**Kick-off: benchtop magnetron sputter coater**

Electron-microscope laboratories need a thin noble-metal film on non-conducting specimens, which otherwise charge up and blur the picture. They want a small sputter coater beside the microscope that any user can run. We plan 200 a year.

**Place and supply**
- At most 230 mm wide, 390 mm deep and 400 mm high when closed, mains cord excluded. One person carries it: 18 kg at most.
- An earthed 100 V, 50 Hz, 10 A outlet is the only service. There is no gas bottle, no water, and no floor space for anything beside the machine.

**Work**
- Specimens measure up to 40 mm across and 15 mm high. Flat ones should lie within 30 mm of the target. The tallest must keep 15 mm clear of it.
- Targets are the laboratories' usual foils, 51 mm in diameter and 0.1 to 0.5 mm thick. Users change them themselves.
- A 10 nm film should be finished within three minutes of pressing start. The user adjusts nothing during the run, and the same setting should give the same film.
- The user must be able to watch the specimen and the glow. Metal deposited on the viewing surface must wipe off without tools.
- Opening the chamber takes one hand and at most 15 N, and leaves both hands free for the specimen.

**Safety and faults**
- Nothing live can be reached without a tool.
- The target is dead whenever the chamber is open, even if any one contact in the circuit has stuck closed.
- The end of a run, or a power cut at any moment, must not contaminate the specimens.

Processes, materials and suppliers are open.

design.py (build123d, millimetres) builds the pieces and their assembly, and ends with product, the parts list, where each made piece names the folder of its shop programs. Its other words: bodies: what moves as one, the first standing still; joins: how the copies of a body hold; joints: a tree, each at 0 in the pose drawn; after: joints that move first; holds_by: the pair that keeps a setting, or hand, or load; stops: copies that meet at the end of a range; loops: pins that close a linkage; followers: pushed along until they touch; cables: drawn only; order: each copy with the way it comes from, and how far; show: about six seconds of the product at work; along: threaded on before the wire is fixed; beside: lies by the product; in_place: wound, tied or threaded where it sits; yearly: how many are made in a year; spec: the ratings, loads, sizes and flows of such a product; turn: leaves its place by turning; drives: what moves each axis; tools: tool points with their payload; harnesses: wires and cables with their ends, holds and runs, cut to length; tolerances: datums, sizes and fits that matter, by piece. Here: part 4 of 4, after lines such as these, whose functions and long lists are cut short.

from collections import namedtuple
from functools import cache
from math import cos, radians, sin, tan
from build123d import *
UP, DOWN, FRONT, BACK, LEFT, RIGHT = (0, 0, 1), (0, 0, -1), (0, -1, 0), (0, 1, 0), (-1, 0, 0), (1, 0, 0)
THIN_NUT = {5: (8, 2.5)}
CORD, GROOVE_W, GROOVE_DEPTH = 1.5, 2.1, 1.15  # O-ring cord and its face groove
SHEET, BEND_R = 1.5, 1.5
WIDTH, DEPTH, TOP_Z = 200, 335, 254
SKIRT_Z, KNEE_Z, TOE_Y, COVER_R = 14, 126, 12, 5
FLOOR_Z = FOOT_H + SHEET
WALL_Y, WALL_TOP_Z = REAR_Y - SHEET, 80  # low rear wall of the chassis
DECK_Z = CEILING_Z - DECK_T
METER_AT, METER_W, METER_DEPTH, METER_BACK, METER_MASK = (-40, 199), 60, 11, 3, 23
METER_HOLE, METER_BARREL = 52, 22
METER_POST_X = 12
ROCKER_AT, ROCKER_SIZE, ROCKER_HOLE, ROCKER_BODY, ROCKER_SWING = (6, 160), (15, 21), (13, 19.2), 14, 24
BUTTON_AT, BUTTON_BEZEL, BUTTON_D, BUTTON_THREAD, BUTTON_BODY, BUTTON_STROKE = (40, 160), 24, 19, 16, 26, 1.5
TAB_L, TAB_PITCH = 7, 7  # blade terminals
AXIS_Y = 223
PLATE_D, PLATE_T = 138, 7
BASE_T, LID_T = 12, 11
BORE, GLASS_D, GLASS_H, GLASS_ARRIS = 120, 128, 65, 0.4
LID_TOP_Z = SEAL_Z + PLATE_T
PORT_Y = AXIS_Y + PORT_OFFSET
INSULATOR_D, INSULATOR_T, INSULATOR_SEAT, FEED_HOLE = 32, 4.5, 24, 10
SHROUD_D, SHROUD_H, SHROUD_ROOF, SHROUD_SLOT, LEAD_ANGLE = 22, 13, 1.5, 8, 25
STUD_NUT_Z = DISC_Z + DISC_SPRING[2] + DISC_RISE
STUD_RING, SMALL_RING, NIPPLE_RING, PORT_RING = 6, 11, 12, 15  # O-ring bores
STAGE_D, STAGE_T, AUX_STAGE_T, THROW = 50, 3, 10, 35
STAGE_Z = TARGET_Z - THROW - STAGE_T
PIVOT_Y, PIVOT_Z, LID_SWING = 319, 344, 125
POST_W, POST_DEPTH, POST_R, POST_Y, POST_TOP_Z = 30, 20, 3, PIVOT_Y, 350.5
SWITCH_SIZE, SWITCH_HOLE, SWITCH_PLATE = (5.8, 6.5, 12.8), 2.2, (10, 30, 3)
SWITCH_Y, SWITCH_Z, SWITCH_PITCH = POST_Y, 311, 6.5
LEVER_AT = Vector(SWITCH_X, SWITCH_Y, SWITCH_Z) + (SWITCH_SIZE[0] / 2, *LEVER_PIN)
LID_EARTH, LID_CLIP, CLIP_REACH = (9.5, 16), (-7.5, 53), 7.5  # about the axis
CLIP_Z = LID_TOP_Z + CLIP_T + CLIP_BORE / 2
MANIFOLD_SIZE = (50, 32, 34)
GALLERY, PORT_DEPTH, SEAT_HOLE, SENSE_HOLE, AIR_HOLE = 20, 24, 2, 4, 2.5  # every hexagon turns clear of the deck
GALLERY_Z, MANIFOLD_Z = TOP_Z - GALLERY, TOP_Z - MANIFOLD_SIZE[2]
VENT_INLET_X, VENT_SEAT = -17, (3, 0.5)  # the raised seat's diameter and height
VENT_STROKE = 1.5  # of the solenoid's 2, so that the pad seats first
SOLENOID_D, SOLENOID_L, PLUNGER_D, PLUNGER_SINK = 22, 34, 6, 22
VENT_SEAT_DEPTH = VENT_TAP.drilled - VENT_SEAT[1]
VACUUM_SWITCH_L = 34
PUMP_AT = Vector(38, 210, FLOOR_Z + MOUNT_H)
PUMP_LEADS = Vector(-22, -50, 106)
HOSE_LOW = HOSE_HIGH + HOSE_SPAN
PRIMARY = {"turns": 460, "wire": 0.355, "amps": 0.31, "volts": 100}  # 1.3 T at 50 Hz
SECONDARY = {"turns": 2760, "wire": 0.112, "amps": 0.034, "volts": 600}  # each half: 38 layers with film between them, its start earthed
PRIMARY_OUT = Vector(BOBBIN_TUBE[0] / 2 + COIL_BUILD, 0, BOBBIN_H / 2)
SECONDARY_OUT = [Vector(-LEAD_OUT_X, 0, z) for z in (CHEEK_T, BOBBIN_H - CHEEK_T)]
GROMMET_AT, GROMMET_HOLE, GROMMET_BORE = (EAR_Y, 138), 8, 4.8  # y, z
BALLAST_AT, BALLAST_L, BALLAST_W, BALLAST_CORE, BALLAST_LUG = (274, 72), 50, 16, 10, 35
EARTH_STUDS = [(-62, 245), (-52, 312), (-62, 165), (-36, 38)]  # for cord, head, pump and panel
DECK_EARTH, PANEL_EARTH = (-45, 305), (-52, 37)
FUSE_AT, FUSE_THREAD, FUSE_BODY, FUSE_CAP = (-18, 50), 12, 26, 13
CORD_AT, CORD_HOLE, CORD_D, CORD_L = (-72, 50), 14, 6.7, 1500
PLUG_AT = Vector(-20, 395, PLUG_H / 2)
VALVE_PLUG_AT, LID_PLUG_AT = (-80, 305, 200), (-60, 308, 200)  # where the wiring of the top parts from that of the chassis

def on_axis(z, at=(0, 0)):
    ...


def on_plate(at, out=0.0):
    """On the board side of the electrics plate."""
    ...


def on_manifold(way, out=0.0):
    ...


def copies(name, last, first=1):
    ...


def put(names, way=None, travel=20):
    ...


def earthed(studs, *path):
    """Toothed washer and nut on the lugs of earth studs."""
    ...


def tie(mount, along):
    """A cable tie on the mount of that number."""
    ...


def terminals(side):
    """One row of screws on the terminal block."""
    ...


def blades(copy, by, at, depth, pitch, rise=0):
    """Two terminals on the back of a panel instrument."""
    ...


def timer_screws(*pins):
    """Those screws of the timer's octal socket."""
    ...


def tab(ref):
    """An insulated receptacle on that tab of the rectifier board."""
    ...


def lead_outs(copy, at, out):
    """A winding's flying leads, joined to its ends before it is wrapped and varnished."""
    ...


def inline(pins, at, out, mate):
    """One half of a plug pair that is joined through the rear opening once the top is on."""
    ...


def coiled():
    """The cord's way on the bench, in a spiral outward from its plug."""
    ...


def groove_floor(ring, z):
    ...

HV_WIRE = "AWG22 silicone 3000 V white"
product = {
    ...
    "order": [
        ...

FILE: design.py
        put(copies("Floor plate screw", 4) + ["Stage-1"], UP),
        put("Auxiliary stage-1", UP),
        {"group": "glass", "steps": [put("Glass cylinder-1"), put("Gasket-1", DOWN), put("Gasket-2", UP)]},
        put("@glass", UP, 100),
        {"group": "head", "steps": [
            put("Lid-1"),
            put(["Lid O-ring-1", "Lid shield-1"], DOWN),
            put(copies("Shield toothed washer", 2), DOWN),
            put(copies("Shield screw", 2), DOWN),
            put("Cathode insulator-1", DOWN),
            put(copies("Key pin", 2), DOWN),
            {"group": "cathode", "steps": [put("Cathode stud-1"), put("Cathode body-1", DOWN), put("Pole piece-1", DOWN), put("Stud O-ring-1", UP, 30)]},
            put("@cathode", DOWN, 40),
            put("Top bush-1", UP),
            put("Stud washer-1", UP),
            put("Disc spring-1", UP),
            put("Stud nut-1", UP),
            put("Ring magnet-1", DOWN),
            put("Target-1", DOWN),
            put("Target ring-1", DOWN),
        ]},
        put("@head", UP, 50),
        put(["Stud nut-2", "Lid toothed washer-1", "Lead clip-1", *copies("Arm spacer", 2)], UP),
        put(["Lid earth screw-1", "Lead clip screw-1"], UP),
        put("Terminal shroud-1", UP),
        *earthed([2], (0, 0, 80), (0, 40, 0)),
        *earthed([5], (0, 0, -30), (0, 50, 0)),
        put("Thrust washer-1", LEFT),
        put("Thrust washer-2", RIGHT),
        {"group": "arm", "steps": [put("Arm-1"), put("Stop bar-1", DOWN)]},
        put("@arm", UP),
        put(copies("Arm screw", 2), UP, 30),
        put("Hinge rod-1", RIGHT, 50),
        put("Dome nut-1", LEFT),
        put("Dome nut-2", RIGHT),
        put("Rear panel-1", BACK),
        put(copies("Rear toothed washer", 4), BACK),
        put(copies("Rear screw", 4), BACK),
    ],
    # Supplies
    #   100 V AC, 1.7 A: cord, terminal block, 5 A fuse, power switch, control board J1
    #   12 V DC, 0.3 A: module on the control board
    #   600-0-600 V AC: the secondary's ends to the rectifier board's tabs J1 and J2, its two starts to J5 and J7
    #   full-wave pulses of -850 V, 35 mA mean: rectifier board J4, ballast, cathode (-470 V when lit); back through earth, meter and overload relay to the starts
    # Loads and inputs
    #   hold circuit, which feeds K1, K2, K3 and the vent: start button and timer contact (pins 8 and 5) on J4, lid switch on J5, overload contact on J6
    #   pump motor, 100 V 1.3 A: relay K2, control board J2
    #   primary, 100 V 0.31 A: through K2 and, 60 s after the start, K3, so that either relay alone cuts it; plug-in fuse F1, J3
    #   a shorted cathode draws 120 mA; the overload relay pulls in by 90 mA and ends the cycle within 0.1 s
    #   vent solenoid, 12 V 2 W: with K1, J5
    #   vacuum interlock switch, in series with the coil of K3: J5
    #   meter: rectifier board J3, between the overload relay and earth
    # Earth
    #   the cord has a stud of its own; wires go on to control panel, deck, lid and pump
    #   cover, chamber base and post are screwed to the deck on bare metal; toothed washers bite into the rear panel
    #   the lid shield lies on the lid's bare face, under two screws with toothed washers
    "harnesses": [
        {"name": "Mains cord", "after": "Cord bush-1",
         "ends": {"plug": {"on": "Mains plug-1", "by": "mould", "at": PLUG_AT, "out": LEFT},
                  "jacket": {"by": "strip", "at": [CORD_AT[0], WALL_Y - 30, CORD_AT[1]], "along": FRONT},
                  "block": terminals(-1),
                  "earth": {"on": "Earth stud-1", "by": "ring M4", "at": [*EARTH_STUDS[0], FLOOR_Z], "out": BACK, "row": UP}},
         "holds": {"bush": {"by": "Cord bush-1", "at": [CORD_AT[0], WALL_Y - SHEET, CORD_AT[1]], "along": FRONT}},
         "runs": [["plug", CORD_L, *coiled(), "bush"], ["bush", 28.6, "jacket"],
                  {"via": ["jacket", 108, "block"], "cover": "sleeve"}, ["jacket", 125, [-85, 275, 75], [-80, 300, 45], "earth"]],
         "cables": [{"kind": "3x1.25 grey mains cable", "d": CORD_D, "from": "plug", "to": "jacket",
                     "cores": [["L", "1", "1", "black", 1.7], ["N", "2", "2", "white", 1.7], ["PE", "3", "3", "green-yellow"]]}],
         "wires": [["L", "jacket.1", "block.1", "1.25 mm2 black", 1.7], ["N", "jacket.2", "block.2", "1.25 mm2 white", 1.7],
                   ["PE", "jacket.3", "earth.1", "1.25 mm2 green-yellow"]]},
        {"name": "Mains feed", "after": "Fuse holder nut-1",
         "ends": {"block": terminals(1),
                  "fuse": {"on": "Fuse holder-1", "by": "spade 4.8", "at": [FUSE_AT[0], WALL_Y - FUSE_BODY - TAB_L, FUSE_AT[1]], "out": FRONT, "row": RIGHT, "pitch": TAB_PITCH},
                  "switch": blades("Power switch-1", "spade 4.8", ROCKER_AT, ROCKER_BODY + TAB_L, TAB_PITCH, -5)},
         "holds": {"rear": tie(1, FRONT), "middle": tie(2, FRONT), "fork": {"at": [-22, 130, 40], "along": FRONT}, "floor": tie(3, FRONT), "front": tie(5, UP)},
         "runs": [["fuse", 55, "rear", 54, "middle"], {"via": ["middle", 54, "fork"], "cover": "sleeve"},
                  {"via": ["block", 98, [-60, 185, 44], [-42, 148, 38], "fork"], "cover": "sleeve"},
                  ["fork", 60, "floor", 80, "front", 110, [0, 66, 130], "switch"]],
         "wires": [["L", "block.1", "fuse.1", "0.75 mm2 black", 1.7], ["L_FUSED", "fuse.2", "switch.1", "0.75 mm2 black", 1.7],
                   ["N", "block.2", "switch.2", "0.75 mm2 white", 1.7]]},
        {"name": "Head leads", "after": "Lid earth screw-1",
         "ends": {"cathode": {"on": "Cathode stud-1", "by": "ring M5", "at": [0, AXIS_Y, STUD_NUT_Z + THIN_NUT[5][1]],
                              "out": Vector(BACK).rotate(Axis.Z, LEAD_ANGLE), "row": UP, "fitted_in_place": True},
                  "lid": {"on": "Lid earth screw-1", "by": "ring M3", "at": on_axis(LID_TOP_Z, LID_EARTH).position, "out": BACK, "row": UP, "fitted_in_place": True},
                  "ballast": {"on": "Ballast element-1", "by": "flag 4.8", "at": on_plate(BALLAST_AT, BALLAST_W / 2).position + (0, 0, BALLAST_LUG), "out": BACK},
                  "deck": {"on": "Earth stud-5", "by": "ring M4", "at": [*DECK_EARTH, DECK_Z], "out": RIGHT, "row": DOWN},
                  "chassis": {"on": "Earth stud-2", "by": "ring M4", "at": [*EARTH_STUDS[1], FLOOR_Z], "out": RIGHT, "row": UP}},
         "holds": {"clip": {"by": "Lead clip-1", "at": [0, AXIS_Y + LID_CLIP[1], CLIP_Z], "along": BACK},
                   "post": tie(12, DOWN), "bush": {"by": "Lead bush-1", "at": [0, POST_Y, TOP_Z + 3], "along": DOWN},
                   "fork": {"at": [-5, POST_Y - 2, 205], "along": DOWN}, "wall": tie(6, DOWN)},
         "runs": [["cathode", 48, [-8, AXIS_Y + 30, CLIP_Z + 2], "clip"], ["lid", 29, "clip"],
                  ["clip", 79, [0, 303, PIVOT_Z], [0, 313, 337], "post", 61, "bush", 54, "fork"],
                  ["fork", 125, [-30, 306, 150], "ballast"], ["fork", 65, "deck"], ["fork", 145, "wall", 60, "chassis"]],
         "wires": [["HV", "ballast.1", "cathode.1", HV_WIRE, 0.05], ["PE", "chassis.1", "lid.1", "AWG18 silicone green"],
                   ["PE", "chassis.1", "deck.1", "AWG18 silicone green"]]},
        {"name": "Panel mains", "after": "Fuse holder nut-1",
         "ends": {"board": {"board": "Control board-1", "ref": "J1"},
                  "switch": blades("Power switch-1", "spade 4.8", ROCKER_AT, ROCKER_BODY + TAB_L, TAB_PITCH, 5),
                  "timer": timer_screws("2", "7")},
         "holds": {"ear": tie(9, FRONT), "fork": {"at": [-25, 112, 165], "along": [0.7, -0.7, 0]}},
         "runs": [{"via": ["board", 130, [-75, 200, 150], "ear", 36, "fork"], "cover": "ties"}, ["fork", 80, "switch"], ["fork", 85, "timer"]],
         "wires": [["L_SW", "switch.1", "board.1", "0.75 mm2 black", 1.7], ["N_SW", "switch.2", "board.3", "0.75 mm2 white", 1.7],
                   ["L_RUN", "board.6", "timer.2", "0.75 mm2 red", 0.02], ["N_SW", "board.4", "timer.7", "0.75 mm2 white", 0.02]]},
        {"name": "Panel signals", "after": "Fuse holder nut-1",
         "ends": {"board": {"board": "Control board-1", "ref": "J4"},
                  "start": blades("Start switch-1", "solder", BUTTON_AT, BUTTON_BODY + TAB_L, 8),
                  "timer": timer_screws("8", "5")},
         "holds": {"ear": tie(10, FRONT), "fork": {"at": [15, 112, 200], "along": RIGHT}},
         "runs": [{"via": ["board", 58, "ear", 70, "fork"], "cover": "ties"}, ["fork", 120, [55, 100, 170], "start"], ["fork", 40, "timer"]],
         "wires": [["+12V", "board.1", "start.1", "AWG22 yellow", 0.3], ["START", "start.2", "board.2", "AWG22 yellow", 0.3],
                   ["START", "board.3", "timer.8", "AWG22 blue", 0.3], ["TIMED", "timer.5", "board.4", "AWG22 blue", 0.3]]},
        {"name": "Pump leads", "after": "Mount screw-4",
         "ends": {"board": {"board": "Control board-1", "ref": "J2", "fitted_in_place": True},
                  "motor": {"on": "Pump-1", "by": "lead", "at": PUMP_AT + PUMP_LEADS + (0, -20, 0), "out": LEFT},
                  "earth": {"on": "Earth stud-3", "by": "ring M4", "at": [*EARTH_STUDS[2], FLOOR_Z], "out": LEFT, "row": UP, "fitted_in_place": True}},
         "holds": {"grommet": {"by": "Grommet-1", "at": on_plate(GROMMET_AT, -SHEET / 2).position, "along": LEFT},
                   "fork": {"at": [-62, 152, 128], "along": [-0.7, 0.5, -0.5]}},
         "runs": [["motor", 47, "grommet", 38, "fork"], ["fork", 75, "board"], ["fork", 121, "earth"]],
         "wires": [["L_RUN", "board.1", "motor.1", "0.75 mm2 red", 1.3], ["N_SW", "board.3", "motor.2", "0.75 mm2 white", 1.3],
                   ["PE", "earth.1", "motor.3", "0.75 mm2 green-yellow"]]},
        {"name": "Primary leads", "after": "Fuse holder nut-1",
         "ends": {"board": {"board": "Control board-1", "ref": "J3"}, "coil": lead_outs("Primary winding-1", PRIMARY_OUT, RIGHT)},
         "holds": {"strap": tie(15, FRONT)},
         "runs": [{"via": ["board", 95, "strap", 75, "coil"], "cover": "sleeve"}],
         "wires": [["L_HV", "board.4", "coil.1", "AWG22 orange", PRIMARY["amps"]], ["N_SW", "board.1", "coil.2", "AWG22 white", PRIMARY["amps"]]]},
        {"name": "Secondary leads", "after": "Fuse holder nut-1",
         "ends": {"upper end": tab("J1"), "lower end": tab("J2"), "upper start": tab("J5"), "lower start": tab("J7"),
                  "lower": lead_outs("Secondary winding-1", SECONDARY_OUT[0], DOWN), "upper": lead_outs("Secondary winding-2", SECONDARY_OUT[1], UP)},
         "holds": {"floor": tie(13, FRONT), "fork": {"at": [-80, 160, 68], "along": FRONT}},
         "runs": [["upper end", 32, "fork"], ["lower end", 35, "fork"], ["upper start", 38, "fork"], ["lower start", 47, "fork"],
                  ["fork", 75, "upper"], ["fork", 60, "floor", 45, "lower"]],
         "wires": [["AC1", "upper.1", "upper end.1", HV_WIRE, SECONDARY["amps"]], ["AC2", "lower.1", "lower end.1", HV_WIRE, SECONDARY["amps"]],
                   *[["TAP", f"{half}.2", f"{half} start.1", "AWG22 silicone 3000 V red", SECONDARY["amps"]] for half in ("upper", "lower")]]},
        {"name": "Overload leads", "after": "Fuse holder nut-1",
         "ends": {"control": {"board": "Control board-1", "ref": "J6"}, "rectifier": {"board": "Rectifier board-1", "ref": "J6"}},
         "runs": [{"via": ["control", 90, "rectifier"], "cover": "sleeve"}],
         "wires": [["SHUT", "control.1", "rectifier.1", "AWG22 brown", 0.3], ["RUN", "rectifier.2", "control.2", "AWG22 brown", 0.3]]},
        {"name": "Ballast lead", "after": "Fuse holder nut-1",
         "ends": {"board": tab("J4"),
                  "ballast": {"on": "Ballast element-1", "by": "flag 4.8", "at": on_plate(BALLAST_AT, BALLAST_W / 2).position - (0, 0, BALLAST_LUG), "out": FRONT}},
         "runs": [["board", 80, "ballast"]],
         "wires": [["HV_RAW", "board.1", "ballast.1", HV_WIRE, 0.05]]},
        {"name": "Meter leads", "after": "Fuse holder nut-1",
         "ends": {"board": {"board": "Rectifier board-1", "ref": "J3"}, "meter": blades("Meter case-1", "spade 4.8", METER_AT, METER_BARREL + TAB_L, 2 * METER_POST_X),
                  "panel": {"on": "Earth stud-6", "by": "ring M4", "at": [*PANEL_EARTH, KNEE_Z + SHEET], "out": BACK, "row": UP},
                  "chassis": {"on": "Earth stud-4", "by": "ring M4", "at": [*EARTH_STUDS[3], FLOOR_Z], "out": LEFT, "row": UP}},
         "holds": {"strap": tie(7, FRONT), "brace": tie(4, UP),
                   "low": {"at": [-86, 68, 100], "along": UP}, "high": {"at": [-76, 68, 158], "along": [0.8, 0, 0.6]}},
         "runs": [["board", 125, "strap", 70, [-80, 92, 93], "low", 30, "brace", 36, "high", 65, "meter"], ["high", 48, "panel"], ["chassis", 110, "low"]],
         "wires": [["RETURN", "board.1", "meter.1", "AWG22 red", 0.05], ["PE", "meter.2", "panel.1", "AWG22 black", 0.05],
                   ["PE", "board.3", "chassis.1", "AWG22 black", 0.05], ["PE", "panel.1", "chassis.1", "0.75 mm2 green-yellow"]]},
        {"name": "Top lead", "after": "Fuse holder nut-1",
         "ends": {"board": {"board": "Control board-1", "ref": "J5"},
                  "valves": inline(4, VALVE_PLUG_AT, DOWN, "Valve block.plug"), "lid": inline(2, LID_PLUG_AT, DOWN, "Lid switch.plug")},
         "holds": {"fork": {"at": [-70, 285, 175], "along": [0, 0.8, -0.6]}},
         "runs": [{"via": ["board", 42, "fork"], "cover": "sleeve"}, ["fork", 40, "valves"], ["fork", 42, "lid"]],
         "wires": [["RUN", "board.1", "valves.1", "AWG24 red", 0.17], ["GND", "board.2", "valves.2", "AWG24 black", 0.17],
                   ["RUN", "board.3", "valves.3", "AWG24 violet", 0.04], ["SAFE", "valves.4", "board.4", "AWG24 violet", 0.04],
                   ["TIMED", "board.5", "lid.1", "AWG24 grey", 0.3], ["SHUT", "lid.2", "board.6", "AWG24 grey", 0.3]]},
        {"name": "Valve block", "after": "Manifold screw-4",
         "ends": {"plug": inline(4, VALVE_PLUG_AT, UP, "Top lead.valves"),
                  "vent": {"on": "Vent solenoid-1", "by": "lead", "at": on_manifold(LEFT, SOLENOID_L).position, "out": LEFT},
                  "vacuum": {"on": "Vacuum interlock switch-1", "by": "spade 4.8", "at": on_manifold(FRONT, VACUUM_SWITCH_L + TAB_L).position,
                             "out": FRONT, "row": RIGHT, "pitch": 10}},
         "holds": {"front": tie(11, BACK), "side": tie(8, BACK)},
         "runs": [["vacuum", 115, "front", 85, "side", 85, "plug"], ["vent", 75, "side"]],
         "wires": [["RUN", "plug.1", "vent.1", "AWG24 red", 0.17], ["GND", "plug.2", "vent.2", "AWG24 black", 0.17],
                   ["RUN", "plug.3", "vacuum.1", "AWG22 violet", 0.04], ["SAFE", "vacuum.2", "plug.4", "AWG22 violet", 0.04]]},
        {"name": "Lid switch", "after": "Lead bush-1",
         "ends": {"plug": {**inline(2, LID_PLUG_AT, UP, "Top lead.lid"), "fitted_in_place": True},
                  "switch": {"on": "Lid interlock switch-1", "by": "lead", "at": [LEVER_AT.X, SWITCH_Y + 1.5, SWITCH_Z - SWITCH_SIZE[2] / 2], "out": DOWN}},
         "holds": {"deck": tie(14, FRONT)},
         "runs": [["switch", 110, [-1.5, POST_Y, TOP_Z + 14], [-1.5, POST_Y, DECK_Z - 4], [-15, 309, 236], "deck", 85, "plug"]],
         "wires": [["TIMED", "plug.1", "switch.1", "AWG26 grey", 0.3], ["SHUT", "switch.2", "plug.2", "AWG26 grey", 0.3]]},
    ],
    # Sealing faces, the floors of O-ring grooves, and the vent's seat
    "tolerances": {
        "Chamber base": {"datums": [[BORE / 2, 0, 0]], "features": [{"at": [GLASS_D / 2, 0, PLATE_T], "place": 0.1, "ra": 0.8}]},
        "Lid": {"datums": [[INSULATOR_D / 2, 0, 0]],
                "features": [{"at": [GLASS_D / 2, 0, LID_T - PLATE_T], "place": 0.1, "ra": 0.8}, groove_floor(SMALL_RING, GROOVE_DEPTH)]},
        "Cathode insulator": {"datums": [[INSULATOR_SEAT / 2, 0, 0]], "features": [groove_floor(STUD_RING, GROOVE_DEPTH)]},
        "Manifold": {"datums": [[VENT_INLET_X, 0, 0]],
                     "features": [groove_floor(PORT_RING, -GROOVE_DEPTH),
                                  {"at": [VENT_SEAT_DEPTH - MANIFOLD_SIZE[0] / 2, (SEAT_HOLE + VENT_SEAT[0]) / 4, -GALLERY], "place": 0.1, "ra": 0.8}]},
    },
    "show": [
        {"move": {"lid.turn": LID_SWING}, "seconds": 1.2},
        {"move": {"lid.turn": 0}, "seconds": 1.2},
        {"move": {"power": ROCKER_SWING, "timer": 45}, "seconds": 0.6},
        {"move": {"start": BUTTON_STROKE, "vent": VENT_STROKE}, "seconds": 0.3},
        {"move": {"start": 0, "pump": 1080}, "seconds": 0.8, "steady": True},
        {"move": {"current": 64, "pump": 2880}, "seconds": 1.3, "steady": True},
        {"move": {"current": 0, "vent": 0}, "seconds": 0.6},
    ],
    "spec": {
        "size": [200, 345, 356],
        "grams": 14600,
        "volts": 100,
        "watts": 170,
        "rpm": 2900,
        "hot": {"Ballast resistor-1": 80},  # 8 W at an estimated 5 K/W through the electrics plate, in air of 40 C
        "mbar": 0.07,
        "vacuum": ["Chamber base-1", "Glass cylinder-1", "Lid-1", "Manifold-1"],
        "meets": ["air plasma"],
        "mates": [["Target ring-1", "foil target 51 x 0.1"], ["Auxiliary stage-1", "specimen table 50"]],
        "loads": [{"in": "Glass cylinder-1", "bar": 1}],  # the pressure acts from outside, with 1.15 kN on the lid and as much under the base
        "flows": [
            {"of": "vacuum", "in": [40, AXIS_Y, STAGE_Z + THROW / 2], "out": HOSE_LOW, "bore": 6},
            {"of": "air", "bar": 1, "in": [VENT_INLET_X, PORT_Y, MANIFOLD_Z - 8], "out": [0, PORT_Y, TOP_Z - 5],
             "open": {"vent": 0}, "shut": {"vent": VENT_STROKE}, "bore": SEAT_HOLE},
        ],
    },
}
